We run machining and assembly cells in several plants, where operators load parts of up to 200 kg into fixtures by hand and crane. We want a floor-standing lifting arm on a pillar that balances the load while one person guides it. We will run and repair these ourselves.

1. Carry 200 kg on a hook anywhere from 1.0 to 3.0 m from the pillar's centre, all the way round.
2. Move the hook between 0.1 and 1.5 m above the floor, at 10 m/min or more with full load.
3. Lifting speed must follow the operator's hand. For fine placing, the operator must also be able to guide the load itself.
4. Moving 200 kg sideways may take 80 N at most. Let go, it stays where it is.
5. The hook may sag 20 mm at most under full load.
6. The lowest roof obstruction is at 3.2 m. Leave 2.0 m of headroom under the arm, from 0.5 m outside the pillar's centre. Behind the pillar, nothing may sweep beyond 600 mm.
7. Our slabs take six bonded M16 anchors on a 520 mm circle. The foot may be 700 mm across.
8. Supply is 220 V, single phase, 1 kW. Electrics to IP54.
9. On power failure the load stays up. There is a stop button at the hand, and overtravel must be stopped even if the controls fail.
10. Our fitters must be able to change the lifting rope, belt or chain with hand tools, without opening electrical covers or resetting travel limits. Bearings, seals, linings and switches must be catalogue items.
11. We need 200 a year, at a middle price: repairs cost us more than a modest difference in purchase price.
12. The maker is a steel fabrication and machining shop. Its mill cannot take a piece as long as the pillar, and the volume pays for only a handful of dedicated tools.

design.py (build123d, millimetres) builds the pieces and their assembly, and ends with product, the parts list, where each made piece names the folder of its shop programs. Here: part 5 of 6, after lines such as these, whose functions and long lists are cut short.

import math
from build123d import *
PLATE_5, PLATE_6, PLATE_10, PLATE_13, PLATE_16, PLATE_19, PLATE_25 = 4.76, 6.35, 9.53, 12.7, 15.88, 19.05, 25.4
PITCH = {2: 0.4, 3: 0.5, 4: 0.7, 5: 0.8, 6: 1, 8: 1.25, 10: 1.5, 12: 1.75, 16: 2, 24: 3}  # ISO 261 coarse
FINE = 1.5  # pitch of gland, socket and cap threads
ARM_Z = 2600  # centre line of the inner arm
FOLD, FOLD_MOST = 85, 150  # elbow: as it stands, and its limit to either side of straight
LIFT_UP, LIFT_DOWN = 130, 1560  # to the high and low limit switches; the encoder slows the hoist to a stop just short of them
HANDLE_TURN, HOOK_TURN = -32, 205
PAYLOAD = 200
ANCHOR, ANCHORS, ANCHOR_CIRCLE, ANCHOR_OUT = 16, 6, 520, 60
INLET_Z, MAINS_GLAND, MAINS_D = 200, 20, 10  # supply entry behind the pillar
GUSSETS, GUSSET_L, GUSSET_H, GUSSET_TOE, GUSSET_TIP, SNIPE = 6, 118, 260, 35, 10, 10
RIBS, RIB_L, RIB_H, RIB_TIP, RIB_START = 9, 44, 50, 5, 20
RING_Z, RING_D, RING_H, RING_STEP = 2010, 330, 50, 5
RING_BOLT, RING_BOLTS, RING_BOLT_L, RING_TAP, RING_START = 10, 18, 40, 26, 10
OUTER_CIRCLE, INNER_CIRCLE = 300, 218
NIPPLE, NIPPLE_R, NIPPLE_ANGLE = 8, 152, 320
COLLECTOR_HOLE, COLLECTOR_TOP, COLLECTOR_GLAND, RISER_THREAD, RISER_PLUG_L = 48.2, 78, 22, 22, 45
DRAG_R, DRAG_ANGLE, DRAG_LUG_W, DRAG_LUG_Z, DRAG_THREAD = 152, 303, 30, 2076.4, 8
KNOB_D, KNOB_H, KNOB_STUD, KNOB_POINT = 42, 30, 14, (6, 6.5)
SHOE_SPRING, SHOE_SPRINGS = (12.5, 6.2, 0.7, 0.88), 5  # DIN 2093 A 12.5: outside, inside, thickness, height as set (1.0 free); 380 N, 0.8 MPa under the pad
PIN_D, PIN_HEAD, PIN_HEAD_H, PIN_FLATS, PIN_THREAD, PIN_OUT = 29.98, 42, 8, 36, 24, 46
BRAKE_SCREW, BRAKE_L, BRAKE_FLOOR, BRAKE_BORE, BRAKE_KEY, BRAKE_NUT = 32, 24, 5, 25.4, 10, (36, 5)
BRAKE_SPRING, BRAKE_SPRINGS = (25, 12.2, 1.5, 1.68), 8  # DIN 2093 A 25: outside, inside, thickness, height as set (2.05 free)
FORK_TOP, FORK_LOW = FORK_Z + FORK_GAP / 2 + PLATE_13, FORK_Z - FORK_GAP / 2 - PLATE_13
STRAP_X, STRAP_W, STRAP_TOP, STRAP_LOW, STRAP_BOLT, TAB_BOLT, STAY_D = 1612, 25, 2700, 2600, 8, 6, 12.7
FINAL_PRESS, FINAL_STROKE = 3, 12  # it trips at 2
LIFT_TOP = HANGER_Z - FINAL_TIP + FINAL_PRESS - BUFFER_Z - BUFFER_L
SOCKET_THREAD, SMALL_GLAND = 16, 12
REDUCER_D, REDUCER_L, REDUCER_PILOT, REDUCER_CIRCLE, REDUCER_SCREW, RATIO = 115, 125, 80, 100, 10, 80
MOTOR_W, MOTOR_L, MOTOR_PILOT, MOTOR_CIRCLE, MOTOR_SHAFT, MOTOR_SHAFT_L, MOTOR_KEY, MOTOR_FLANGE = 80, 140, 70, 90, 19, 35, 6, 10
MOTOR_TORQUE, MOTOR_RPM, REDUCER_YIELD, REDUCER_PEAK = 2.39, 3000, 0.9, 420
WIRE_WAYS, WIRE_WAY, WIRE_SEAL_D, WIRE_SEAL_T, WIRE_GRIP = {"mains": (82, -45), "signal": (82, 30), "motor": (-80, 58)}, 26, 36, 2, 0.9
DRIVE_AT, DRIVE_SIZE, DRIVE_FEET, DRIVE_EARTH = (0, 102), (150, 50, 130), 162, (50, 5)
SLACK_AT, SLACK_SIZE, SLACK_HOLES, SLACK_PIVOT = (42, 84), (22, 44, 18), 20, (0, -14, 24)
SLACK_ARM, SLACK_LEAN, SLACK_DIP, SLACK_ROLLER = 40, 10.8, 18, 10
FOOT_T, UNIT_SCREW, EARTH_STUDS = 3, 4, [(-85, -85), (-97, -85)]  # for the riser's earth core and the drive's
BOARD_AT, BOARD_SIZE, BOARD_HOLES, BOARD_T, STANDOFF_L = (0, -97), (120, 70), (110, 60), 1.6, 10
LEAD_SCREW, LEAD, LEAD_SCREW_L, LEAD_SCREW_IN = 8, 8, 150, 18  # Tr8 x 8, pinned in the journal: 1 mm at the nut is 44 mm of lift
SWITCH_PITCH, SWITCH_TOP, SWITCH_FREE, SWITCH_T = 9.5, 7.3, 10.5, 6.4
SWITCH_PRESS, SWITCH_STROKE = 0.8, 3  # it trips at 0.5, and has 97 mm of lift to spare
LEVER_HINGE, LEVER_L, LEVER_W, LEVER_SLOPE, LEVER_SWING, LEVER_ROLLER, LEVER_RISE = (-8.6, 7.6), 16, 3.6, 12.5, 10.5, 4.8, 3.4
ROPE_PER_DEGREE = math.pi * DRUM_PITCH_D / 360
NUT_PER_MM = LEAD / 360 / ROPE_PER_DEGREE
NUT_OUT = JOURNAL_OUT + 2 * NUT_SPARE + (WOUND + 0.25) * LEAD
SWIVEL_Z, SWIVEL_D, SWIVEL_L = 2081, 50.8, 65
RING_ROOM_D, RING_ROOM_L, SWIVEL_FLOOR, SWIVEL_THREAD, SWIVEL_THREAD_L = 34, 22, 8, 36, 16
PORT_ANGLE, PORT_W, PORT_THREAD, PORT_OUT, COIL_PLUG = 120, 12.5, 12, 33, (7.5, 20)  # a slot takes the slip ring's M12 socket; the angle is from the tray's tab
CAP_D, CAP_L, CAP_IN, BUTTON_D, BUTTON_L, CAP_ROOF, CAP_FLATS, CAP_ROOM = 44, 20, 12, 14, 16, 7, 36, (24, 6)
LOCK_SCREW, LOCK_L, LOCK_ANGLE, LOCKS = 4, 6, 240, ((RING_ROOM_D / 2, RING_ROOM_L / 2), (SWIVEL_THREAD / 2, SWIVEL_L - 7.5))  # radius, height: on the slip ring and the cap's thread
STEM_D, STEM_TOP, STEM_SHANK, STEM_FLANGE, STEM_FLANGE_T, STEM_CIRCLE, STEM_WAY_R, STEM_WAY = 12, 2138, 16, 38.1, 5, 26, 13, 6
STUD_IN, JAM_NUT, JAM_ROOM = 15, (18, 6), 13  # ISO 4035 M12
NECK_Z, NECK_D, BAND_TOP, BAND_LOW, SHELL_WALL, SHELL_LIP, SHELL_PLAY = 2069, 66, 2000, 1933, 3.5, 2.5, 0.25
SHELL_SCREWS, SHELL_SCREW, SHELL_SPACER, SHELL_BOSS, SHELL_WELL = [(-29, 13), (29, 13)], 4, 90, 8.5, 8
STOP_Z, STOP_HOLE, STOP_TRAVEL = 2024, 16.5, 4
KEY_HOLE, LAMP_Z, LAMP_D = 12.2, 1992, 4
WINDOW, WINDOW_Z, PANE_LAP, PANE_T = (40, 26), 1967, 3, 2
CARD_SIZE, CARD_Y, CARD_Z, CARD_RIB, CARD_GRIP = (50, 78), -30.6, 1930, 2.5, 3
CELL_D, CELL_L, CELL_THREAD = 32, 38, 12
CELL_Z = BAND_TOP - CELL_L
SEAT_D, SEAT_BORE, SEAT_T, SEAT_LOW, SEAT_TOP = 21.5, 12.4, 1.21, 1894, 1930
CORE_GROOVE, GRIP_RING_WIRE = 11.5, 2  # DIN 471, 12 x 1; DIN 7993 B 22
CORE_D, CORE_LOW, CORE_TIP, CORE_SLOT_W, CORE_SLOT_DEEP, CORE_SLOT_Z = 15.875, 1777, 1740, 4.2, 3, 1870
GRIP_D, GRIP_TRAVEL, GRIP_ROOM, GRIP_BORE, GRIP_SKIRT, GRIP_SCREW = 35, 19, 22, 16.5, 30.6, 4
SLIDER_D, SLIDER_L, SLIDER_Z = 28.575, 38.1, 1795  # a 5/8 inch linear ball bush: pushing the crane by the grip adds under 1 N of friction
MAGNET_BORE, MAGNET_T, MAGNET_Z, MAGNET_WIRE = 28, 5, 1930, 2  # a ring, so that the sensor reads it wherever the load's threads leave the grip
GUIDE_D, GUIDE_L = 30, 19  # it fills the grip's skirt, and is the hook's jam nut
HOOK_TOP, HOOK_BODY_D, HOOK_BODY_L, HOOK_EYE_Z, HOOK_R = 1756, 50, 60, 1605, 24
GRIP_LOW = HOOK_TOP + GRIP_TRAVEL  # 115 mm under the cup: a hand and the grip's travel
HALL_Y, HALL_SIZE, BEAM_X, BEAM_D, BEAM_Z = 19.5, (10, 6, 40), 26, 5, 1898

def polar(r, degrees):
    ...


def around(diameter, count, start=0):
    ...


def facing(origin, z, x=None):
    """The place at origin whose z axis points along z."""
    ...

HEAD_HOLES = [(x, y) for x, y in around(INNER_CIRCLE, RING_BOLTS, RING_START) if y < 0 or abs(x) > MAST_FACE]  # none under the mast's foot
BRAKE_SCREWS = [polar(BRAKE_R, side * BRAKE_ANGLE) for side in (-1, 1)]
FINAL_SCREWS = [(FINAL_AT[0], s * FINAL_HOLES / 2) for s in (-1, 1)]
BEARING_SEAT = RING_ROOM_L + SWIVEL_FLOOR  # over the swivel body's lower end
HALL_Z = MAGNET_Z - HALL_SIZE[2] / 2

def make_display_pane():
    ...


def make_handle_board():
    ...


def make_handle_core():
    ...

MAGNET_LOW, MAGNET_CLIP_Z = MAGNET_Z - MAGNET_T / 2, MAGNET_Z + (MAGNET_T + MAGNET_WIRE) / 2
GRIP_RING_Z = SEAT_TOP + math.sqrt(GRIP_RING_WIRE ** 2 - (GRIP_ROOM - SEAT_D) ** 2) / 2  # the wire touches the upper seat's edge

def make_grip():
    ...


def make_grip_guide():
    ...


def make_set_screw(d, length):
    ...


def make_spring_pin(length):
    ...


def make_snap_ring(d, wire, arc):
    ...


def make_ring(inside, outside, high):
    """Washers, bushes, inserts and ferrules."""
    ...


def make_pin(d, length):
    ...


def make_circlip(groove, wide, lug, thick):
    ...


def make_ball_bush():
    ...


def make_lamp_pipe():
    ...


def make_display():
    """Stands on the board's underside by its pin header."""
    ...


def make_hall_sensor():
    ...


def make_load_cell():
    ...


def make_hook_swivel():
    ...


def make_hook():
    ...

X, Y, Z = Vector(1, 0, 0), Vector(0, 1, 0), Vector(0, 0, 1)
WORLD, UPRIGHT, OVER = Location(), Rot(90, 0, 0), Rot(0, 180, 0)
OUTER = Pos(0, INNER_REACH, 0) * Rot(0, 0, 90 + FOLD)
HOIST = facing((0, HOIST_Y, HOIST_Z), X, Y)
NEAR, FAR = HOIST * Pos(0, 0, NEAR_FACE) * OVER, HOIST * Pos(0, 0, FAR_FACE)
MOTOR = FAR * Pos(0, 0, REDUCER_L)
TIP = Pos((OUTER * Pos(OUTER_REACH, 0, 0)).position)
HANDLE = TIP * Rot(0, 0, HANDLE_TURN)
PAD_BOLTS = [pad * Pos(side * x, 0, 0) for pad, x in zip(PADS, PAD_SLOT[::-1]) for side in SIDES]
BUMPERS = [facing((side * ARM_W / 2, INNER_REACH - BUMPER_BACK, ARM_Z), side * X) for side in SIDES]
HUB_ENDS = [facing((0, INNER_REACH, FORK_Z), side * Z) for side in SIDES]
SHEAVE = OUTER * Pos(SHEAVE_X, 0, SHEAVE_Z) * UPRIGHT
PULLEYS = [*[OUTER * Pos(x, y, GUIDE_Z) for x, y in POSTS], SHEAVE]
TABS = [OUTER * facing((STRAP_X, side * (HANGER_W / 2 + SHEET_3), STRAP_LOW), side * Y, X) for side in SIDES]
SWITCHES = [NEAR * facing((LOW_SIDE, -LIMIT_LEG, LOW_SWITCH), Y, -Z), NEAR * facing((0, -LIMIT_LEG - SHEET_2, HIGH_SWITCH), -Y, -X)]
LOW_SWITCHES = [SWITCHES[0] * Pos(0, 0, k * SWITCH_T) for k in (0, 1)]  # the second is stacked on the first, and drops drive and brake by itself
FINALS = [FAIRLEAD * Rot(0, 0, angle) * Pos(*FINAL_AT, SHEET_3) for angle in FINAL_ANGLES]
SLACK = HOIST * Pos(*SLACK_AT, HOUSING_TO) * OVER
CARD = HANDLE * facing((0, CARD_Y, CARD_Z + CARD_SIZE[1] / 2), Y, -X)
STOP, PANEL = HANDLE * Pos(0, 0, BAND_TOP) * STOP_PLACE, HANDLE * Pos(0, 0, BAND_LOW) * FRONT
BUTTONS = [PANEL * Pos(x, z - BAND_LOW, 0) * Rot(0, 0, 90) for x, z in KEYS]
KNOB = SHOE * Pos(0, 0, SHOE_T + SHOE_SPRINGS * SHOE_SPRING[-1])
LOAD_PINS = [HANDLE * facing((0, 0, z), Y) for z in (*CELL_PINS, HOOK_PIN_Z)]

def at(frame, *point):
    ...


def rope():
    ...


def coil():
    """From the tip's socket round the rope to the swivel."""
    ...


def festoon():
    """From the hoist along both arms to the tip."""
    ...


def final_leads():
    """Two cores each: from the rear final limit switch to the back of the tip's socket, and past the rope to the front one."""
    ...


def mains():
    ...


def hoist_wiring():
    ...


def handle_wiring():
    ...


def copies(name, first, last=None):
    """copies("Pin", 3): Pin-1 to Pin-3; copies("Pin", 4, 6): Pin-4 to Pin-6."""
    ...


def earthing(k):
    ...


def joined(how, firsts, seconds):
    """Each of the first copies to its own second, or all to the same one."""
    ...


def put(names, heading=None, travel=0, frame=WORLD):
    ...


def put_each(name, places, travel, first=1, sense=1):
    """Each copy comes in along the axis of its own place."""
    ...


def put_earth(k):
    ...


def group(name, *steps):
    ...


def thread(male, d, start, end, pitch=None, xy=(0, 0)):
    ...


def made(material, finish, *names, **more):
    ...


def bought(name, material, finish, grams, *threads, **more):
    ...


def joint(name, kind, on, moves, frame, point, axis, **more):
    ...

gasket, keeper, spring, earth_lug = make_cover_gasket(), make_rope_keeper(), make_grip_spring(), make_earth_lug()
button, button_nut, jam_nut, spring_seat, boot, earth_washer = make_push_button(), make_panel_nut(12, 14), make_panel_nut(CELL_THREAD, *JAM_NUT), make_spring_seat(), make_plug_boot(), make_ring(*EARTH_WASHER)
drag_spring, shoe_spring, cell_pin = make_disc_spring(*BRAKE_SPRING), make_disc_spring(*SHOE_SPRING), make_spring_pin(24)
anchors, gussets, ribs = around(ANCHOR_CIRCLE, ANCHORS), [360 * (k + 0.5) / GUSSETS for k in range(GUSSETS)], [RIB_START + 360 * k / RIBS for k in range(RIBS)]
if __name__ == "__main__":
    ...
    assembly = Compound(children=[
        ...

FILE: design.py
        *[place * button for place in BUTTONS],  # Push button
        *[place * Pos(0, 0, -SHELL_WALL) * OVER * button_nut for place in BUTTONS],  # Push button nut
        PANEL * Pos(0, LAMP_Z - BAND_LOW, 0) * make_lamp_pipe(),  # Light pipe-1
        PANEL * Pos(0, WINDOW_Z - BAND_LOW, -PANE_T) * make_display_pane(),  # Display pane-1
        CARD * make_handle_board(),  # Handle board-1
        HANDLE * facing((0, CARD_Y, WINDOW_Z), -Y, X) * make_display(),  # Display-1
        HANDLE * Pos(0, HALL_Y + HALL_SIZE[1] / 2, HALL_Z) * make_hall_sensor(),  # Hall sensor-1
        HANDLE * Pos(BEAM_X, 0, BEAM_Z) * make_pin(BEAM_D, 25),  # Beam sensor-1
        HANDLE * Pos(0, 0, CELL_Z) * make_load_cell(),  # Load cell-1
        *[place * cell_pin for place in LOAD_PINS[:2]],  # Cell pin
        LOAD_PINS[2] * make_spring_pin(40),  # Hook pin-1
        *[HANDLE * Pos(0, 0, z) * jam_nut for z in (BAND_TOP, CELL_Z - JAM_NUT[1])],  # Jam nut
        *[HANDLE * Pos(0, 0, z) * spring_seat for z in (SEAT_LOW, SEAT_TOP - SEAT_T)],  # Spring seat
        HANDLE * Pos(0, 0, CORE_LOW) * make_handle_core(),  # Handle core-1
        HANDLE * Pos(0, 0, SEAT_LOW + SEAT_T) * spring,  # Grip spring-1
        HANDLE * Pos(0, 0, SEAT_TOP) * make_circlip(CORE_GROOVE, 1.8, 3.3, 1),  # Core circlip-1
        HANDLE * Pos(0, 0, GRIP_RING_Z) * make_snap_ring(GRIP_ROOM, GRIP_RING_WIRE, 310),  # Grip ring-1
        HANDLE * Pos(0, 0, SLIDER_Z) * make_ball_bush(),  # Ball bush-1
        HANDLE * Pos(0, 0, GRIP_LOW) * make_grip(),  # Grip-1
        HANDLE * facing((0, GRIP_D / 2, CORE_SLOT_Z), Y) * make_set_screw(GRIP_SCREW, 12),  # Grip screw-1
        HANDLE * Pos(0, 0, MAGNET_LOW) * make_ring(MAGNET_BORE, GRIP_D, MAGNET_T),  # Grip magnet-1
        HANDLE * Pos(0, 0, MAGNET_CLIP_Z) * make_snap_ring(MAGNET_BORE, MAGNET_WIRE, 348),  # Magnet clip-1
        HANDLE * Pos(0, 0, HOOK_TOP) * make_grip_guide(),  # Grip guide-1
        HANDLE * Pos(0, 0, HOOK_TOP) * make_hook_swivel(),  # Hook swivel-1
        TIP * Pos(0, 0, HOOK_TOP) * Rot(0, 0, HOOK_TURN) * make_hook(),  # Hook-1
    ])

    S235, S355, FREE_CUTTING, ACETAL = "mild steel S235", "structural steel S355", "free-cutting steel 11SMnPb30", "acetal (POM)"
    BLUE, DARK, BLACK, ZINC = "#1a6bc4 paint", "#3a4050 paint", "#1c1d22 plastic", "zinc steel"
    SLEWING = "four-point ball slewing bearing 190 x 330 x 55, no gear, sealed"
    TAPER, THRUST = "taper roller bearing 32206, 30 x 62 x 21.25", "single-direction thrust ball bearing 12 x 26 x 9, caged"
    PULLEY_BEARING, LEAD_UNIT = "double-row ball bearing 3202-2RS, 15 x 35 x 15.9", "lead screw Tr8 x 8, 150 long, one end cross-drilled, with flanged brass nut"
    REDUCER = f"planetary reducer, frame 115, ratio {RATIO}, 210 N m"
    SERVO = "AC servo motor 220 V 750 W, 2.39 N m, 3000 rpm, with 24 V brake 4 N m and absolute encoder"
    COLLECTOR, SLIP_RING = "slip ring, 3 ways, 250 V 15 A, flanged, with gland and socket", "through-bore slip ring 12 x 34, 8 ways, 24 V 2 A, with drive lugs and M12 socket"
    LIMIT_SWITCH = "snap-action limit switch, long-overtravel plunger 3 mm, holes 9.5 apart, 1 NC, 250 V 5 A"
    LEVER_SWITCH = "snap-action limit switch, roller lever 16 long, holes 9.5 apart, 1 NC, 250 V 5 A"
    FINAL_SWITCH = "sealed plunger limit switch, 12 mm stroke, 1 NC with positive opening, 24 V 2 A"

    SLACK_SWITCH = "light-action limit switch with long roller lever, 40 N mm, 1 NC, 24 V 2 A"
    STOP_BUTTON, PUSH_BUTTON = "short latching emergency stop switch, M16, red mushroom 30, 2 NC, 24 V 3 A", "short metal push button M12, momentary, 24 V 2 A"
    SOCKET, HOOK = "round panel socket M16 x 1, 8 pins, 125 V 5 A", "swivel hook with latch and thrust bearing, 500 kg, M12, cross-drilled"
    SEALS = ["Mains seal", "Signal seal", "Drive seal", "Supply seal", "Motor seal"]
    wire_seals = [f"{name}-1" for name in SEALS]
    drum_range = [-LIFT_TOP / ROPE_PER_DEGREE, LIFT_DOWN / ROPE_PER_DEGREE]
    core_top, pin_end = CELL_Z - CORE_LOW, FORK_LOW - FORK_TOP - PIN_OUT

    product = {
        "name": "Pillar-mounted folding-arm servo lift assist, 200 kg",
        "yearly": 200,
        "pieces": {
            **made(S235, BLUE, "Base plate", "Pillar", "Pillar neck", "Gusset", "Top flange", "Flange rib", "Head plate", "Drag lug", "Foot wall", "Foot lid", "Mast spacer", "Arm lug", "Brace", "Brace pad", "Brace block",
                   "Brace stop", "Hoist bracket", "Bracket boss", "Heel plate", "Doubler cap", "Arm cap", "Tip cheek", "Tip hood", "Sheave keeper"),
            **made(S355, BLUE, "Mast plate", "Inner arm", "Elbow hub", "Drag disc", "Upper fork", "Outer arm", "Doubler", "Roller post"),
            **made(S355, BLUE, "Lower fork", threads=[thread(False, BRAKE_SCREW, 0, PLATE_13, FINE, xy) for xy in BRAKE_SCREWS]),
            **made("steel C45", "blackened steel", "Elbow drag screw", threads=[thread(True, BRAKE_SCREW, 0, BRAKE_L, FINE)]),
            **made(FREE_CUTTING, ZINC, "Drag shoe"),
            **made("alloy steel 42CrMo4", "blackened steel", "Elbow pin", threads=[thread(True, PIN_THREAD, pin_end + PIN_OUT - 4, pin_end)]),
            **made("steel C45", "steel", "Seal sleeve", "Cone spacer"),
            **made("steel C45", "blackened steel", "Drum", "Drum journal"),
            **made("alloy steel 42CrMo4", ZINC, "Sheave axle"),
            **made("steel C45", ZINC, "Tip sheave"),
            **made(FREE_CUTTING, ZINC, "Axle sleeve", "Rope stay", "Brace spacer"),
            **made(S235, "black paint", "Hanger strap", "Coil hanger", "Coil tray"),
            **made(S235, ZINC, "Limit bracket", "Spring seat"),
            **made(S235, DARK, "Hatch"),
            **made(ACETAL, "white plastic", "Guide roller", "Rope keeper", "Limit nut"),
            **made("aluminium 6063-T6", DARK, "Hoist housing"),
            **made("aluminium 6061-T6", DARK, "Bearing plate", "Gear plate"),
            **made("ABS V0", "#2340b0 plastic", "Drive cover", "Motor cover"),
            **made("FR4", "green plastic", "Control board", "Handle board"),
            **made("steel C45", "blackened steel", "Swivel body", threads=[thread(False, SWIVEL_THREAD, SWIVEL_L, SWIVEL_L - SWIVEL_THREAD_L, FINE)]),
            **made("steel C45", "blackened steel", "Swivel cap", threads=[thread(True, SWIVEL_THREAD, -3, -CAP_IN, FINE)]),
            **made("alloy steel 42CrMo4", "blackened steel", "Swivel stem"),
            **made("hardened shaft steel", "blackened steel", "Handle core", threads=[thread(True, CELL_THREAD, -3, CORE_TIP - CORE_LOW), thread(True, CELL_THREAD, core_top - JAM_ROOM, core_top + STUD_IN)]),
            **made(FREE_CUTTING, "blackened steel", "Grip guide", threads=[thread(False, CELL_THREAD, 0, GUIDE_L)]),
            **made(ACETAL, BLACK, "Grip", "Fairlead"),
            **made("spring steel", "steel", "Grip spring"),
            **made("ABS", BLACK, "Head cap", "Head cup"),
            **made("ABS", "#1f63c8 plastic", "Head band"),
            **made("acrylic", "clear", "Display pane"),

            "Slewing outer ring": bought(SLEWING, "alloy steel 42CrMo4", "bright steel", 12800, *[thread(False, RING_BOLT, 0, RING_TAP, xy=xy) for xy in around(OUTER_CIRCLE, RING_BOLTS, RING_START)]),
            "Slewing inner ring": bought(SLEWING, "alloy steel 42CrMo4", "bright steel", 8300, *[thread(False, RING_BOLT, RING_H + RING_STEP, RING_H + RING_STEP - RING_TAP, xy=xy) for xy in around(INNER_CIRCLE, RING_BOLTS, RING_START)]),
            "Taper outer ring": bought(TAPER, "bearing steel 100Cr6", "ground steel", 92),
            "Taper inner ring": bought(TAPER, "bearing steel 100Cr6", "ground steel", 188),
            "Shaft seal": bought("rotary shaft seal 40 x 62 x 7, type A, nbr", "rubber", "black rubber", 27),
            "Cover gasket": bought("self-adhesive EPDM foam strip 5 x 3, closed-cell, 1.1 m", "foam", "black rubber", 2.5),
            **{name: bought(f"self-adhesive EPDM rubber disc {WIRE_SEAL_D} x {WIRE_SEAL_T} ({name.lower()})", "rubber EPDM", "black rubber", 2) for name in SEALS},  # punched for their leads
            "Pulley bearing inner ring": bought(PULLEY_BEARING, "bearing steel 100Cr6", "ground steel", 22),
            "Pulley bearing outer ring": bought(PULLEY_BEARING, "bearing steel 100Cr6", "ground steel", 46),
            "Drum bearing inner ring": {"bought": "BEARING 6005"},
            "Drum bearing outer ring": {"bought": "BEARING 6005"},
            "Thrust housing washer": bought(THRUST, "bearing steel 100Cr6", "ground steel", 13.6),
            "Thrust shaft washer": bought(THRUST, "bearing steel 100Cr6", "ground steel", 8.4),
            "Swivel bush": bought("wrapped composite bush 12 x 14 x 8", "steel, bronze and PTFE", "steel", 2.4),
            "Ball bush": bought("linear ball bush 5/8 inch, 15.875 x 28.575 x 38.1, sealed, 770 N", "bearing steel", "ground steel", 76),
            "Reducer case": bought(REDUCER, "steel", "blackened steel", 4700, *[thread(False, REDUCER_SCREW, 0, 20, xy=xy) for xy in around(REDUCER_CIRCLE, 4, 45)],
                                   *[thread(False, 6, REDUCER_L, REDUCER_L - 14, xy=xy) for xy in around(MOTOR_CIRCLE, 4, 45)]),
            "Reducer output": bought(REDUCER, "steel", "steel", 2300),
            "Reducer input": bought(REDUCER, "steel", "steel", 300),
            "Motor stator": bought(SERVO, "aluminium, iron and copper", "black paint", 2700),
            "Motor rotor": bought(SERVO, "steel", "steel", 850),
            "Lead screw": bought(LEAD_UNIT, "stainless steel", "stainless steel", 47),
            "Lead screw nut": bought(LEAD_UNIT, "brass", "brass", 12),
            "Servo drive": bought("AC servo drive 220 V 750 W, 5 A rated, 15 A peak, RS-485, with safe torque off, limit inputs and brake output", "aluminium and plastics", "grey plastic", 1000,
                                  thread(False, UNIT_SCREW, DRIVE_SIZE[2], DRIVE_SIZE[2] - 9, xy=DRIVE_EARTH)),
            "Safety relay": bought("safety relay 24 V 2 W, two channels with cross-fault detection, 3 NO 6 A, for a DIN rail", "plastics and copper", "yellow plastic", 150),
            "Contactor": bought("mini contactor 9 A 250 V, coil 24 V 3 W, 1 NC mirror contact, for a DIN rail", "plastics and copper", "grey plastic", 220),
            "Breaker": bought("circuit breaker 1P+N, C10, 230 V, for a DIN rail", "plastics and copper", "white plastic", 120),
            "Power supply": bought("DIN rail power supply 230 V to 24 V 36 W", "plastics and copper", "grey plastic", 120),
            "Rail": bought("DIN rail TH 35-7.5, 45 long", ZINC, ZINC, 16),
            "Braking resistor": bought("aluminium-housed braking resistor 50 ohm 100 W", "aluminium", "#565c68 paint", 230),
            "Slack switch": bought(SLACK_SWITCH, "zinc alloy", "grey paint", 80),
            "Slack switch rod": bought(SLACK_SWITCH, "aluminium and plastics", "aluminium", 20),
            "Limit switch case": bought(LIMIT_SWITCH, "pbt", "black plastic", 1.6),
            "Limit switch plunger": bought(LIMIT_SWITCH, "pbt", "red plastic", 0.02),
            "Low switch case": bought(LEVER_SWITCH, "pbt", "black plastic", 1.6),
            "Low switch lever": bought(LEVER_SWITCH, "stainless steel 301", "stainless steel", 0.25),
            "Final switch case": bought(FINAL_SWITCH, "zinc alloy", "black paint", 35, *[thread(False, 3, 0, 7, xy=(0, y)) for _, y in FINAL_SCREWS]),
            "Final switch plunger": bought(FINAL_SWITCH, "stainless steel", "stainless steel", 11),
            "Collector stator": bought(COLLECTOR, "aluminium and plastics", "black plastic", 190),
            "Collector rotor": bought(COLLECTOR, "aluminium and brass", "aluminium", 240, thread(True, RISER_THREAD, COLLECTOR_TOP - 10, COLLECTOR_TOP, FINE)),
            "Riser plug": bought("round screw-locking cable plug M22 x 1.5, 2 poles and earth, 250 V 16 A", "pa6 and brass", "black plastic", 35, thread(False, RISER_THREAD, -9, 0, FINE)),
            "Slip ring stator": bought(SLIP_RING, "plastics and gold wire", "black plastic", 24,
                                       {"male": True, "d": PORT_THREAD, "pitch": 1, "from": [PORT_OUT - 8, 0, RING_ROOM_L / 2], "to": [PORT_OUT, 0, RING_ROOM_L / 2]}),
            "Coil plug": bought("right-angle cable plug M12 x 1, 8 contacts, 30 V 2 A", "tpu and brass", "black plastic", 9, thread(False, PORT_THREAD, -7, 0, 1)),
            "Slip ring rotor": bought(SLIP_RING, "plastics and brass", "brass", 16),
            "Load cell": bought("in-line load cell 500 kg, 2 mV/V, M12 both ends, cross-drilled", "stainless steel", "stainless steel", 190, thread(False, CELL_THREAD, 0, 17), thread(False, CELL_THREAD, CELL_L, CELL_L - 17)),
            "Hall sensor": bought("linear Hall position sensor 5 V, 40 mm stroke", "plastics", "black plastic", 5),
            "Beam sensor": bought("diffuse infrared sensor 5 mm, 24 V, NPN", "stainless steel", "stainless steel", 4),
            "Display": bought("OLED display module 1.5 inch, 5 V, I2C", "glass and FR4", "#bcd8ee plastic", 9),
            "Light pipe": bought("ribbed press-in light pipe 4 x 9", "PC", "clear", 0.2),
            "Stop button body": bought(STOP_BUTTON, "pa6", "black plastic", 10, thread(True, 16, -0.5, -9.5, 1)),
            "Stop button head": bought(STOP_BUTTON, "pa6", "red plastic", 6),
            "Stop button nut": bought("thin panel nut M16x1, hexagon 19, 2.5 thick, brass", "brass", "nickel", 2, thread(False, 16, 0, 2.5, 1)),
            "Push button": bought(PUSH_BUTTON, "stainless steel 304", "stainless steel", 6, thread(True, 12, 0, -12, 0.75)),
            "Push button nut": bought("thin panel nut M12x0.75, hexagon 14, 2.5 thick, brass", "brass", "nickel", 1.1, thread(False, 12, 0, 2.5, 0.75)),
            "Socket": bought(SOCKET, "zinc alloy, nickel plated", "nickel", 11.5, thread(True, SOCKET_THREAD, 0, -10, 1), thread(True, SOCKET_THREAD, 4, 14, 1)),
            "Socket nut": bought("thin panel nut M16x1, hexagon 19, 2.8 thick, brass", "brass", "nickel", 2, thread(False, SOCKET_THREAD, 0, 2.8, 1)),
            "Plug": bought("round screw-locking cable plug M16 x 1, 8 contacts, 125 V 5 A", "zinc alloy, nickel plated", "nickel", 23, thread(False, SOCKET_THREAD, -8, 0, 1)),
            "Plug boot": bought("rubber bend guard for a 6 mm cable, on an 11 mm tail", "rubber", "black rubber", 1.5),
            "Mains plug": bought("mains plug GB 2099, 250 V 10 A, earthed", "PVC and brass", "black plastic", 50),
            "Mains gland": bought("short nylon cable gland M20 for 10 mm cable", "pa6", "black plastic", 12, thread(True, MAINS_GLAND, 0, -8, FINE)),
            "Encoder gland": bought("short nylon cable gland M12 for 6 mm cable", "pa6", "black plastic", 4, thread(True, SMALL_GLAND, 0, -8, FINE)),
            "Grommet": bought("rubber grommet for a 20 mm hole, 20 x 14, 5 mm panel", "rubber", "black rubber", 3),
            "Cable clip": bought("nylon P-clip 6 mm, 12 wide, M5, black", "pa6", "black plastic", 1.5),
            "Earth lug": bought("uninsulated earth lug M4, 1.5 mm2", "copper", "tin", 1),
            "Earth washer": bought("toothed lock washer DIN 6798 A, M4, 4.3 x 8 x 0.5", "spring steel", ZINC, 0.14),
            "Standoff": bought("brass board spacer M3, 10 high, with stud", "brass", "brass", 2.2, thread(True, 3, 0, -6), thread(False, 3, STANDOFF_L, STANDOFF_L - 7)),
            "Shell spacer": bought("aluminium hexagon spacer M4, 90 high, with stud", "aluminium", "aluminium", 10, thread(True, SHELL_SCREW, 0, -6), thread(False, SHELL_SCREW, SHELL_SPACER, SHELL_SPACER - 9)),
            "Wire bush": bought("barbed nylon push-in bush for a 6 mm hole, 4.4 bore", "pa6", "black plastic", 0.1),
            "Bumper": bought("rubber bumper 30 x 15 with steel washer, M5, 70 Shore A", "rubber", "#5d7186 plastic", 14),
            "Rope buffer": bought("split rubber rope stop 60 x 118 for 5 mm rope", "rubber", "black rubber", 330),
            "Rope button": bought("swaged button stop 14 x 16 for 5 mm wire rope", "steel", ZINC, 17),
            "Rope ferrule": bought("swaged stop sleeve 9 x 12 for 5 mm wire rope", "steel", ZINC, 4),
            "Hook swivel": bought(HOOK, "forged alloy steel", "blackened steel", 640, thread(False, CELL_THREAD, 0, -20)),
            "Hook": bought(HOOK, "forged alloy steel", "#8c9088 paint", 600),
            "Drag knob": bought("knurled knob 42, M8 x 20 with dog point 6", "pa6 and steel", "black plastic", 60, thread(True, DRAG_THREAD, 0, KNOB_STUD)),
            "Shoe spring": bought("disc spring DIN 2093 A, 12.5 x 6.2 x 0.7, 660 N", "spring steel 51CrV4", "steel", 0.5),
            "Drag spring": bought("disc spring DIN 2093 A, 25 x 12.2 x 1.5, 2930 N", "spring steel 51CrV4", "blackened steel", 4.4),
            "Drag pad": bought("round brake pad 25.3 x 8, moulded lining on a steel back", "steel and friction lining", "blackened steel", 20),
            "Drag screw nut": bought("hex lock nut M32x1.5, 36 across flats, 5 high", "steel", "blackened steel", 13, thread(False, BRAKE_SCREW, 0, BRAKE_NUT[1], FINE)),
            "Stem nut": bought("castle nut DIN 935 M12, class 8", "steel", ZINC, 20, thread(False, STEM_D, 0, 15)),
            **{name: bought(f"slotted spring pin ISO 8752 3 x {long}, heavy duty, 6.32 kN", "spring steel", "blackened spring steel", round(long / 30, 2), flexible=True)
               for name, long in (("Stem pin", 16), ("Journal pin", 20), ("Cell pin", 24), ("Hook pin", 40))},
            "Lock screw": bought("set screw with brass tip M4 x 6, socket 2", "steel, 45H", "black steel", 0.35, thread(True, LOCK_SCREW, 1, LOCK_L)),
            "Frame screw seal": bought("flat sealing ring DIN 7603 8 x 12 x 1, aluminium, for M8", "aluminium", "aluminium", 0.16),
            "Grip screw": bought("set screw M4 x 12 with nylon locking patch", "steel, 45H", "blackened steel", 0.9, thread(True, GRIP_SCREW, 0, -12)),
            "Cover spacer": bought("aluminium round spacer M5 x 2, plain, outside 10", "aluminium", "aluminium", 0.3),
            "Grip magnet": bought("ring magnet 35 x 28 x 5, magnetised along, neodymium", "neodymium", "nickel", 13),
            "Magnet clip": bought("round wire snap ring DIN 7993 A28, on a shaft 28, wire 2", "stainless spring steel", "stainless steel", 2.1, flexible=True),
            "Grip ring": bought("round wire snap ring DIN 7993 B22, in a bore 22, wire 2", "spring steel", "steel", 1.5),
            "Core circlip": bought("shaft circlip DIN 471 12 x 1, groove 11.5 x 1.1", "spring steel", "blackened spring steel", 0.5, flexible=True),
            "Bore circlip": bought("bore circlip DIN 472 35 x 1.5, groove 37 x 1.6", "spring steel", "blackened spring steel", 3.5, flexible=True),
            "Grease nipple": bought("straight cone grease nipple, M8 x 1, 23 long", ZINC, ZINC, 4.4, thread(True, NIPPLE, 0, -5.5, 1)),
            "Circlip": bought("shaft circlip DIN 471 15 x 1, groove 14.3 x 1.1", "spring steel", "blackened spring steel", 0.7, flexible=True),
            "Fairlead circlip": bought("shaft circlip DIN 471 35 x 1.5, groove 33 x 1.6", "spring steel", "blackened spring steel", 4, flexible=True),
            "Drum key": bought("parallel key DIN6885 A 8 x 7 x 40, steel C45", "steel C45", "steel", 17),
            **{name: {"bought": size, "finish": BLUE} for name, size in {
                "Flange bolt": "ISO4017 M10x40", "Head bolt": "ISO4017 M10x40", "Spacer screw": "ISO7380 M10x25", "Brace bolt": "ISO4017 M12x45", "Brace washer": "ISO7089 M12",
                "Axle screw": "ISO7380 M8x16", "Lid screw": "ISO7380 M4x12"}.items()},
            "Clamp bolt": {"bought": "ISO4017 M12x150", "material": "steel, class 10.9", "finish": "blackened steel"},
            "Clamp nut": {"bought": "ISO4032 M12", "material": "steel, class 10", "finish": "blackened steel"},
            **{name: {"bought": size, "finish": "blackened steel"} for name, size in {"Pin nut": "ISO7040 M24", "Pin washer": "ISO7089 M24"}.items()},
            **{name: {"bought": size, "finish": ZINC} for name, size in {
                "Clamp washer": "ISO7089 M12", "Clip screw": "ISO7380 M5x8", "Cover screw": "ISO4762 M5x16", "Resistor screw": "ISO4762 M4x10", "Wall screw": "ISO7380 M4x6", "Lug screw": "ISO7380 M8x12",
                "Tab bolt": "ISO4017 M6x16", "Tab nut": "ISO7040 M6", "Earth screw": "ISO4762 M4x8"}.items()},
            **{name: {"bought": size} for name, size in {
                "Anchor rod": "ROD M16x60", "Anchor washer": "ISO7089 M16", "Anchor nut": "ISO4032 M16", "Collector screw": "ISO4762 M5x12", "Hoist screw": "ISO4762 M8x50",
                "Bumper screw": "ISO7380 M5x12", "Coil clip screw": "ISO7380 M5x12", "Coil clip nut": "ISO7040 M5", "Strap bolt": "ISO4017 M8x100", "Strap nut": "ISO7040 M8",
                "Final switch screw": "ISO7380 M3x8", "Dowel": "ISO2338 5x20", "Frame screw": "ISO4762 M8x30", "Drum screw": "ISO4026 M6x8",
                "Reducer screw": "ISO4762 M10x30", "Motor screw": "ISO4762 M6x20", "Bracket screw": "ISO4762 M4x10", "Switch screw": "ISO4762 M2x12", "Low switch screw": "ISO4762 M2x20", "Switch nut": "ISO4032 M2", "Slack switch screw": "ISO4762 M4x25",
                "Drive screw": "ISO4762 M4x10", "Rail screw": "ISO4762 M4x8", "Hatch screw": "ISO7380 M4x10", "Board screw": "ISO4762 M3x6", "Limit nut screw": "ISO4762 M3x10",
                "Tray screw": "ISO7380 M4x10", "Stem screw": "ISO7380 M3x8", "Jam nut": "ISO4035 M12", "Shell insert": "INSERT M4x8", "Shell screw": "ISO4762 M4x10"}.items()},
        },
        "bodies": {
            "pillar": ["Base plate-1"],
            "head": [
                "Slewing inner ring-1", "Collector rotor-1", "Head plate-1", *copies("Head bolt", len(HEAD_HOLES)), "Drag lug-1", *copies("Mast plate", 2), *copies("Foot wall", 3), "Foot lid-1", "Grommet-1",
                *copies("Lid screw", 2), "Riser plug-1", "Drag shoe-1", "Drag pad-3", *copies("Shoe spring", SHOE_SPRINGS), *copies("Brace stop", 2), "Drag disc-1", "Safety relay-1",
                *copies("Mast spacer", 4), *copies("Spacer screw", 8), "Inner arm-1", *copies("Arm lug", 2), *copies("Clamp washer", 8), *copies("Clamp bolt", 4), *copies("Clamp nut", 4),
                "Brace-1", *copies("Brace pad", 2), *copies("Brace block", 4), *copies("Brace spacer", 4), *copies("Brace washer", 4), *copies("Brace bolt", 4), "Hoist bracket-1", *copies("Bracket boss", 4), *copies("Hoist screw", 4),
                *copies("Bumper", 2), *copies("Bumper screw", 2), *copies("Cable clip", 2), *copies("Clip screw", 2), "Elbow hub-1", *copies("Taper outer ring", 2), *copies("Shaft seal", 2),
                "Hoist housing-1", "Bearing plate-1", "Gear plate-1", *copies("Dowel", 4), *copies("Frame screw", 8), *copies("Cover gasket", 2), "Drive cover-1", "Motor cover-1", *copies("Cover screw", 8),
                *copies("Frame screw seal", 8), *copies("Cover spacer", 8), "Hatch-1", *copies("Hatch screw", 4), *wire_seals,
                "Drum bearing outer ring-1", *copies("Rope keeper", 2), "Reducer case-1", *copies("Reducer screw", 4), "Motor stator-1", *copies("Motor screw", 4), "Limit bracket-1", *copies("Bracket screw", 2),
                "Limit switch case-1", *copies("Low switch case", 2), *copies("Switch screw", 2), *copies("Low switch screw", 2), *copies("Switch nut", 4), "Slack switch-1", *copies("Slack switch screw", 2), "Servo drive-1", "Contactor-1", "Breaker-1", *copies("Drive screw", 2),
                "Power supply-1", *copies("Rail", 3), *copies("Rail screw", 6), *copies("Standoff", 4), "Control board-1", *copies("Board screw", 4), *[name for k in (1, 3, 4, 5) for name in earthing(k)], "Braking resistor-1",
                *copies("Resistor screw", 8), "Encoder gland-1", "Mains gland-2", *copies("Socket", 2), *copies("Plug", 2), *copies("Plug boot", 2), *copies("Wall screw", 2), "Lug screw-1"],
            "drag knob": ["Drag knob-1"],
            "drum": ["Drum-1", "Drum journal-1", *copies("Drum key", 2), "Drum screw-1", "Drum bearing inner ring-1", "Reducer output-1", "Rope ferrule-1", "Lead screw-1", "Journal pin-1"],
            "rotor": ["Motor rotor-1", "Reducer input-1"],
            "limit nut": ["Limit nut-1", "Lead screw nut-1", *copies("Limit nut screw", 2)],
            "low lever": ["Low switch lever-1"],
            "second low lever": ["Low switch lever-2"],
            "high plunger": ["Limit switch plunger-1"],
            "final plunger": ["Final switch plunger-1"],
            "front final plunger": ["Final switch plunger-2"],
            "slack rod": ["Slack switch rod-1"],
            "outer arm": [
                "Outer arm-1", "Upper fork-1", "Lower fork-1", "Doubler-1", "Heel plate-1", "Doubler cap-1", "Arm cap-1", *copies("Tip cheek", 2), *copies("Roller post", 2), *copies("Taper inner ring", 2),
                *copies("Seal sleeve", 2), "Cone spacer-1", "Elbow pin-1", "Pin washer-1", "Pin nut-1", *copies("Elbow drag screw", 2), *copies("Drag screw nut", 2),
                *copies("Drag spring", 2 * BRAKE_SPRINGS), *copies("Drag pad", 2), "Fairlead-1", "Fairlead circlip-1", "Tip hood-1", "Sheave keeper-1", *copies("Final switch case", 2), *copies("Final switch screw", 4), "Plug boot-3",
                *copies("Pulley bearing inner ring", 3), *copies("Circlip", 2), "Sheave axle-1", "Axle sleeve-1",
                *copies("Axle screw", 2), "Rope stay-1", *copies("Hanger strap", 2), "Strap bolt-1", "Strap nut-1", "Coil hanger-1", *copies("Tab bolt", 2), *copies("Tab nut", 2), "Socket-3", "Plug-3",
                "Socket nut-1", *copies("Cable clip", 3, 5), *copies("Clip screw", 3, 4), "Coil clip screw-1", "Coil clip nut-1"],
            "right roller": ["Guide roller-1", "Pulley bearing outer ring-1", "Bore circlip-1"],
            "left roller": ["Guide roller-2", "Pulley bearing outer ring-2", "Bore circlip-2"],
            "sheave": ["Tip sheave-1", "Pulley bearing outer ring-3", "Bore circlip-3"],
            "swivel": ["Swivel body-1", "Swivel cap-1", "Rope button-1", "Rope ferrule-2", "Rope buffer-1", "Coil tray-1", *copies("Tray screw", 3), "Slip ring stator-1", "Swivel bush-1", "Thrust housing washer-1", "Cable clip-6",
                       "Coil clip screw-2", "Coil clip nut-2", *copies("Lock screw", 2), "Coil plug-1"],
            "handle": [
                "Swivel stem-1", "Slip ring rotor-1", "Thrust shaft washer-1", "Stem nut-1", *copies("Stem screw", 3), *copies("Jam nut", 2), "Head cap-1", "Head band-1", "Head cup-1",
                *copies("Shell insert", 2), *copies("Shell spacer", 2), *copies("Shell screw", 2), "Wire bush-1", "Stop button body-1", "Stop button nut-1", *copies("Push button", 4), *copies("Push button nut", 4), "Light pipe-1", "Display pane-1",
                "Handle board-1", "Display-1", "Hall sensor-1", "Beam sensor-1", "Load cell-1", "Core circlip-1", "Handle core-1", "Grip spring-1", "Grip guide-1", "Hook swivel-1",
                "Stem pin-1", *copies("Cell pin", 2), "Hook pin-1"],
            "stop button": ["Stop button head-1"],
            "grip": ["Grip-1", "Grip screw-1", "Grip magnet-1", "Magnet clip-1", "Grip ring-1", "Ball bush-1"],
            "lower seat": ["Spring seat-1"],
            "upper seat": ["Spring seat-2"],
            "hook": ["Hook-1"],
        },
        "joins": [
            *joined("weld", ["Pillar-1", *copies("Gusset", GUSSETS)], "Base plate-1"),
            *joined("weld", ["Pillar neck-1", *copies("Gusset", GUSSETS)], "Pillar-1"),
            *joined("weld", ["Top flange-1", *copies("Flange rib", RIBS)], "Pillar neck-1"),
            *joined("weld", copies("Flange rib", RIBS), "Top flange-1"),
            *joined("weld", [*copies("Mast plate", 2), "Foot wall-1", "Foot wall-3", "Drag lug-1"], "Head plate-1"),
            *joined("weld", [*copies("Foot wall", 3), "Brace block-1"], "Mast plate-1"),
            *joined("weld", [*copies("Foot wall", 3), "Brace block-2"], "Mast plate-2"),
            *joined("weld", ["Brace stop-1", "Brace stop-2", "Drag disc-1"], ["Foot wall-2", "Inner arm-1", "Elbow hub-1"]),
            *joined("weld", [*copies("Arm lug", 2), *copies("Brace block", 3, 4), "Hoist bracket-1", "Elbow hub-1"], "Inner arm-1"),
            *joined("weld", copies("Bracket boss", 4), "Hoist bracket-1"),
            *joined("weld", copies("Brace pad", 2), "Brace-1"),
            *joined("weld", ["Upper fork-1", "Doubler-1", "Heel plate-1", "Arm cap-1", *copies("Tip cheek", 2)], "Outer arm-1"),
            *joined("weld", ["Lower fork-1", "Heel plate-1", "Doubler cap-1"], "Doubler-1"),
            *joined("weld", ["Heel plate-1", *copies("Roller post", 2)], "Upper fork-1"),
            *joined("weld", "Heel plate-1", "Lower fork-1"),
            *joined("weld", copies("Tip cheek", 2), "Tip hood-1"),
            *joined("weld", copies("Tip cheek", 2), "Sheave keeper-1"),
            *joined("press", [*copies("Taper outer ring", 2), *copies("Shaft seal", 2)], "Elbow hub-1"),
            *joined("press", copies("Pulley bearing outer ring", 3), [*copies("Guide roller", 2), "Tip sheave-1"]),
            *joined("snap", copies("Circlip", 2), copies("Roller post", 2)),
            *joined("snap", copies("Bore circlip", 3), [*copies("Guide roller", 2), "Tip sheave-1"]),
            *joined("snap", ["Grommet-1", "Fairlead circlip-1", "Magnet clip-1", "Grip ring-1", "Core circlip-1"], ["Foot lid-1", "Fairlead-1", "Grip-1", "Grip-1", "Handle core-1"]),
            *joined("snap", ["Contactor-1", "Breaker-1", "Power supply-1", "Safety relay-1"], [*copies("Rail", 3), "Rail-2"]),
            *joined("glue", wire_seals, 3 * ["Bearing plate-1"] + 2 * ["Gear plate-1"]),
            *joined("press", copies("Dowel", 4), "Hoist housing-1"),
            *joined("press", copies("Rope keeper", 2), "Gear plate-1"),
            *joined("press", ["Drum-1", "Drum bearing inner ring-1"], "Drum journal-1"),
            *joined("press", "Swivel bush-1", "Swivel body-1"),
            *joined("press", "Wire bush-1", "Swivel stem-1"),
            *joined("press", "Ball bush-1", "Grip-1"),
            *joined("press", copies("Plug boot", 3), copies("Plug", 3)),
            *joined("press", copies("Shell insert", 2), "Head cap-1"),  # knurled, and set in hot
            *joined("press", "Light pipe-1", "Head band-1"),
            *joined("glue", "Display pane-1", "Head band-1"),
            *joined("solder", "Display-1", "Handle board-1"),
            *joined("glue", ["Hall sensor-1", "Beam sensor-1"], "Head cup-1"),
            *joined("press", ["Stem pin-1", *copies("Cell pin", 2), "Hook pin-1", "Journal pin-1"], ["Swivel stem-1", "Load cell-1", "Load cell-1", "Hook swivel-1", "Drum journal-1"]),
            # Screws and nuts that have no lock of their own are set with thread locker
            # Button and ferrules come swaged onto the rope, and the split buffer is clamped round it, down on the second ferrule
        ],
        "joints": [
            joint("shoulder", "hinge", "pillar", "head", WORLD, (0, 0, RING_Z + RING_H / 2), Z, holds_by=["Drag pad-3", "Slewing outer ring-1"]),
            joint("drag knob", "screw", "head", "drag knob", KNOB, (0, 0, 0), Z, range=[0, 360 * 15], pitch=PITCH[DRAG_THREAD], comes_out=True),
            joint("elbow", "hinge", "head", "outer arm", OUTER, (0, 0, ARM_Z), Z, range=[-FOLD_MOST - FOLD, FOLD_MOST - FOLD], holds_by=["Drag pad-1", "Drag disc-1"]),  # both pads drag
            *[joint(name, "hinge", "outer arm", name, place, (0, 0, 0), Z) for name, place in zip(("right roller", "left roller", "sheave"), PULLEYS)],
            joint("drum", "hinge", "head", "drum", HOIST, (0, 0, 0), -Z, range=drum_range),
            joint("rotor", "hinge", "head", "rotor", MOTOR, (0, 0, 0), -Z),
            joint("limit nut", "slide", "head", "limit nut", NEAR, (0, 0, NUT_OUT), -Z, range=[-LIFT_TOP * NUT_PER_MM, LIFT_DOWN * NUT_PER_MM]),
            *[joint(name, "hinge", "head", name, place, (*LEVER_HINGE, SWITCH_T / 2), -Z, range=[0, LEVER_SWING]) for name, place in zip(("low lever", "second low lever"), LOW_SWITCHES)],
            joint("high plunger", "slide", "head", "high plunger", SWITCHES[1], (0, SWITCH_FREE, SWITCH_T / 2), -Y, range=[0, SWITCH_STROKE]),
            *[joint(name, "slide", "outer arm", name, place, (0, 0, 0), Z, range=[0, FINAL_STROKE]) for name, place in zip(("final plunger", "front final plunger"), FINALS)],
            joint("slack rod", "hinge", "head", "slack rod", SLACK, SLACK_PIVOT, Z, range=[0, SLACK_DIP], holds_by="load"),  # the taut rope holds it against the switch's own spring
            joint("lift", "cord", "outer arm", "swivel", TIP, (0, 0, STRAP_TOP), -Z, range=[-LIFT_TOP, LIFT_DOWN]),  # folding the elbow also moves the hook, by 26 mm at most
            joint("handle swivel", "hinge", "swivel", "handle", TIP, (0, 0, SWIVEL_Z + BEARING_SEAT), Z),
            joint("grip", "slide", "handle", "grip", TIP, (0, 0, CORE_SLOT_Z), Z, range=[-GRIP_TRAVEL, GRIP_TRAVEL], holds_by="hand"),  # let go, it springs back to neutral
            joint("lower seat", "slide", "handle", "lower seat", TIP, (0, 0, SEAT_LOW), Z, range=[0, GRIP_TRAVEL]),
            joint("upper seat", "slide", "handle", "upper seat", TIP, (0, 0, SEAT_TOP), -Z, range=[0, GRIP_TRAVEL]),
            joint("stop button", "slide", "handle", "stop button", STOP, (0, 0, 0), -Z, range=[0, STOP_TRAVEL]),
            joint("hook swivel", "hinge", "handle", "hook", TIP, (0, 0, HOOK_TOP - 40), Z),
        ],
        "stops": [
            {"joint": "elbow", "at": FOLD_MOST - FOLD, "between": ["Heel plate-1", "Bumper-1"]},
            {"joint": "elbow", "at": -FOLD_MOST - FOLD, "between": ["Heel plate-1", "Bumper-2"]},
            {"joint": "grip", "at": GRIP_TRAVEL, "between": ["Grip-1", "Load cell-1"]},
            {"joint": "grip", "at": -GRIP_TRAVEL, "between": ["Grip-1", "Hook swivel-1"]},
            {"joint": "lower seat", "at": 0, "between": ["Spring seat-1", "Handle core-1"]},
            {"joint": "upper seat", "at": 0, "between": ["Spring seat-2", "Core circlip-1"]},
        ],
        "couples": [
            {"follows": "lift", "drive": "drum", "ratio": ROPE_PER_DEGREE, "drum": "Drum-1"},
            {"follows": "rotor", "drive": "drum", "ratio": RATIO, "between": ["Reducer input-1", "Reducer output-1"], "unit": True},
            {"follows": "limit nut", "drive": "drum", "ratio": LEAD / 360, "between": ["Lead screw nut-1", "Lead screw-1"], "unit": True},
        ],
        "followers": [{"joint": name, "between": [follower, leader], "toward": -1} for name, follower, leader in (
            ("low lever", "Low switch lever-1", "Limit nut-1"), ("second low lever", "Low switch lever-2", "Limit nut-1"), ("high plunger", "Limit switch plunger-1", "Limit nut-1"), ("final plunger", "Final switch plunger-1", "Rope buffer-1"),
            ("front final plunger", "Final switch plunger-2", "Rope buffer-1"), ("lower seat", "Spring seat-1", "Grip-1"), ("upper seat", "Spring seat-2", "Grip ring-1"))],
        "springs": [{"copy": "Grip spring-1", "from": ["lower seat", at(TIP, 0, 0, SEAT_LOW + SEAT_T)], "to": ["upper seat", at(TIP, 0, 0, SEAT_TOP - SEAT_T)]}],
        "drives": [{"joint": "drum", "by": ["Motor stator-1", "Motor rotor-1"], "rated": round(MOTOR_TORQUE * RATIO * REDUCER_YIELD), "peak": REDUCER_PEAK, "speed": 6 * MOTOR_RPM / RATIO, "brake": True}],
        "tools": [{"on": "Hook-1", "at": at(TIP, 0, 0, HOOK_EYE_Z - HOOK_R + 10), "payload_kg": PAYLOAD}],
        # Rail 220 V AC, 10 A, from the plug: lead, collector, riser (3 x 1.5 mm2), breaker; then the 24 V supply and, through the contactor, the servo drive.
        # Earth (green leads, 1.5 mm2, a stud for each): from the collector to the pillar, from the riser's plug to the head, from the riser's end to the bearing plate, and from there to the drive's earth terminal.
        # The motor's earth core runs in the orange lead, and the bare faces between the mast plates bond the inner arm. The riser's earth core leaves the sheath beside the breaker, and doesn't pass through it
        # Rail 24 V DC, 1.5 A, from the supply (red lead): control board, brake (0.5 A), contactor coil (0.13 A), safety relay (0.1 A), handle (0.1 A). Each board makes its own 5 V.
        # Motor (4.8 A, 15 A peak): servo drive, orange lead; the drive's torque limit is set to 3 kN of rope pull. Encoder: servo drive, black lead by the rear gland and plug. Braking resistor: servo drive, white lead.
        # Brake: control board J2, black lead. It opens only while the safety relay, the drive's own brake output (relay K1) and the processor (Q1) all allow it; a clamp diode lets it close fast.
        # Contactor coil: J3, blue lead. Drive bus (RS-485): J4, violet lead.
        # High and low limit switches: J6 and J7, yellow leads. Slack switch: J8, grey lead. Their closed contacts feed the drive's own 24 V limit inputs (J10, brown lead), which stop that way of travel without the processor.
        # Handle: J5, festoon, coil and slip ring, with a plug at each end of the coil; eight cores for 24 V, 0 V, RS-485, two stop channels, final limit and override. Load cell, Hall sensor, beam sensor and push buttons: handle board, grey leads; the tilt sensor is on that board.
        # Stop button: two closed contacts, one from 24 V and one from 0 V, feed the safety relay's two channels (J9, brown lead).
        # Safety relay: one contact feeds brake and contactor coil, two feed the drive's safe torque off (brown lead). It starts when its supply or both channels come back, if the contactor's mirror contact (blue lead) is closed.
        # Final limit switches: in series, black leads to the tip's socket. They feed the safety relay's supply and the high limit switch, so either drops drive and brake, and bars lifting.
        # Second low switch: J11, yellow leads. Its closed contact stands in the safety relay's supply alone, so it drops drive and brake without the drive's help, and doesn't bar lifting.
        # Override: one of the handle's buttons, held down, feeds the relay's supply and the drive's down input through diodes. So the operator lowers off the final limit from the floor, lifts off the second low switch, or runs the rope off, at a creep.
        "cables": [*rope(), *mains(), festoon(), coil(), *final_leads(), *hoist_wiring(), *handle_wiring()],
        "order": [
            put("Base plate-1"),
            put("Pillar-1", Z, 50),
            *[put(name, (*polar(1, a), 1), 60) for name, a in zip(copies("Gusset", GUSSETS), gussets)],
            group("pillar top", put("Pillar neck-1"), put("Top flange-1", Z, 50), *[put(name, (*polar(1, a), -1), 80) for name, a in zip(copies("Flange rib", RIBS), ribs)]),
            put("@pillar top", Z, 50),
            put(copies("Anchor rod", ANCHORS), Z, 80),
            put(copies("Anchor washer", ANCHORS), Z, 60),
            put(copies("Anchor nut", ANCHORS), Z, 60),
            put("Mains gland-1", X, 30),
            put("Mains plug-1", Z, 50),
            put("Grease nipple-1", -Z, 30),
            *put_earth(2),
            put(["Slewing outer ring-1", "Slewing inner ring-1"], Z, 90),
            *[put(name, -Z, 60) for name in copies("Flange bolt", RING_BOLTS)],

            group("mast", put("Head plate-1"), put(copies("Mast plate", 2), Z, 40), put("Foot wall-3", Y, 130), put("Foot wall-1", -Y, 100), put("Foot wall-2", Y, 40), put("Brace stop-1", Y, 40),
                  put("Drag lug-1", (*polar(1, DRAG_ANGLE), 0), 40), put("Brace block-1", -X, 40), put("Brace block-2", X, 40),
                  put(copies("Mast spacer", 4), Y, 150), put(copies("Spacer screw", 4), -X, 40), put(copies("Spacer screw", 5, 8), X, 40)),
            put("@mast", Z, 40),
            put(copies("Head bolt", len(HEAD_HOLES)), Z, 60),
            group("drag shoe", put("Drag shoe-1"), put("Drag pad-3", -Z, 20), *[put(name, Z, 20) for name in copies("Shoe spring", SHOE_SPRINGS)]),
            put("@drag shoe", (*polar(1, DRAG_ANGLE), 0), 40), put("Drag knob-1", Z, 40),
            put(["Collector stator-1", "Collector rotor-1"], Z, 340), put(copies("Collector screw", 3), Z, 260), put("Riser plug-1", Z, 30), *put_earth(3),
            put("Foot lid-1", -Y, 300), put(copies("Lid screw", 2), Z, 20), put("Grommet-1", Z, 30),

            group("inner arm", put("Inner arm-1"), put("Elbow hub-1", Y, 100), put(["Drag disc-1", "Brace stop-2"], -Z, 20), put("Arm lug-1", -Z, 40), put("Arm lug-2", Z, 40),
                  put("Brace block-3", -X, 40), put("Brace block-4", X, 40), put("Hoist bracket-1", -Y, 40), put(copies("Bracket boss", 4), -Y, 40),
                  put("Taper outer ring-1", -Z, 50), put("Cone spacer-1", Z, 120), put("Taper outer ring-2", Z, 50), *put_each("Taper inner ring", HUB_ENDS, 50), *put_each("Shaft seal", HUB_ENDS, 30), *put_each("Seal sleeve", HUB_ENDS, 30),
                  *put_each("Bumper", BUMPERS, 20), *put_each("Bumper screw", BUMPERS, 20)),
            put("@inner arm", Z, 350),
            put(copies("Clamp washer", 5, 8), X, 20), put(copies("Clamp bolt", 4), X, 170), put(copies("Clamp washer", 4), -X, 70), put(copies("Clamp nut", 4), -X, 70),
            group("brace", put("Brace-1"), put("Brace pad-1", -Y, 30), put("Brace pad-2", Z, 30)),
            put("@brace", X, 160),
            put(["Brace spacer-1", "Brace spacer-3"], -X, 40), put(["Brace spacer-2", "Brace spacer-4"], X, 40),

            *put_each("Brace washer", PAD_BOLTS, 20), *put_each("Brace bolt", PAD_BOLTS, 70),

            group("outer arm", put("Outer arm-1"), put("Doubler-1", -Z, 40), put("Heel plate-1", -X, 40, OUTER), put("Doubler cap-1", X - Z, 40, OUTER), put("Arm cap-1", X, 40, OUTER),
                  put("Upper fork-1", Z, 40), put("Lower fork-1", -Z, 40), put("Tip cheek-1", Y, 40, OUTER), put("Tip cheek-2", -Y, 40, OUTER),
                  put("Sheave keeper-1", Z, 40), put("Tip hood-1", Z, 40), put(copies("Roller post", 2), Z, 30)),
            put("@outer arm", X, 200, OUTER),
            put("Elbow pin-1", Z, 280), put("Pin washer-1", -Z, 60), put("Pin nut-1", -Z, 60),
            *[step for k in (1, 2) for step in (
                group(f"drag {k}", put(f"Elbow drag screw-{k}"), *[put(name, Z, 20) for name in copies("Drag spring", (k - 1) * BRAKE_SPRINGS + 1, k * BRAKE_SPRINGS)], put(f"Drag pad-{k}", Z, 20)),
                put(f"@drag {k}", -Z, 70), put(f"Drag screw nut-{k}", -Z, 60))],
            *[step for k, name in enumerate(("right roller", "left roller"), 1) for step in (
                group(name, put(f"Guide roller-{k}"), put([f"Pulley bearing inner ring-{k}", f"Pulley bearing outer ring-{k}"], -Z, 30), put(f"Bore circlip-{k}", -Z, 20)),
                put(f"@{name}", Z, 40), put(f"Circlip-{k}", Z, 20))],
            group("sheave", put("Tip sheave-1"), put(["Pulley bearing inner ring-3", "Pulley bearing outer ring-3"], -Z, 30, SHEAVE), put("Bore circlip-3", -Z, 20, SHEAVE),
                  put("Sheave axle-1", -Z, 70, SHEAVE), put("Axle sleeve-1", Z, 40, SHEAVE)),
            put("@sheave", X, 150, OUTER),
            put("Axle screw-1", Y, 30, OUTER), put("Axle screw-2", -Y, 30, OUTER),
            put("Rope stay-1", X, 40, OUTER),
            group("coil hanger", put("Coil hanger-1"), put("Socket-3", -Z, 30), put("Socket nut-1", Z, 30), put("Cable clip-5", -Z, 20), put("Coil clip screw-1", -Z, 20), put("Coil clip nut-1", Z, 20),
                  put("Hanger strap-1", Y, 20, OUTER), put("Hanger strap-2", -Y, 20, OUTER), *put_each("Tab bolt", TABS, 30), *put_each("Tab nut", TABS, 20, sense=-1),
                  put("Fairlead-1", -Z, 40), put("Fairlead circlip-1", Z, 30), *[put([f"Final switch case-{k}", f"Final switch plunger-{k}"], Z, 30) for k in (1, 2)], put(copies("Final switch screw", 4), -Z, 20)),
            put("@coil hanger", -Z, 150),
            put("Strap bolt-1", Y, 120, OUTER), put("Strap nut-1", -Y, 40, OUTER),

            group("journal", put("Drum journal-1"), put("Drum key-2", X, 30, HOIST), put(["Drum bearing inner ring-1", "Drum bearing outer ring-1"], -Z, 80, HOIST)),
            group("drum", put("Drum-1"), put("Rope ferrule-1", -Z, 40, HOIST), put("@journal", -Z, 130, HOIST)),
            group("reducer", put(["Reducer case-1", "Reducer output-1", "Reducer input-1"]), put("Drum key-1", X, 30, HOIST)),
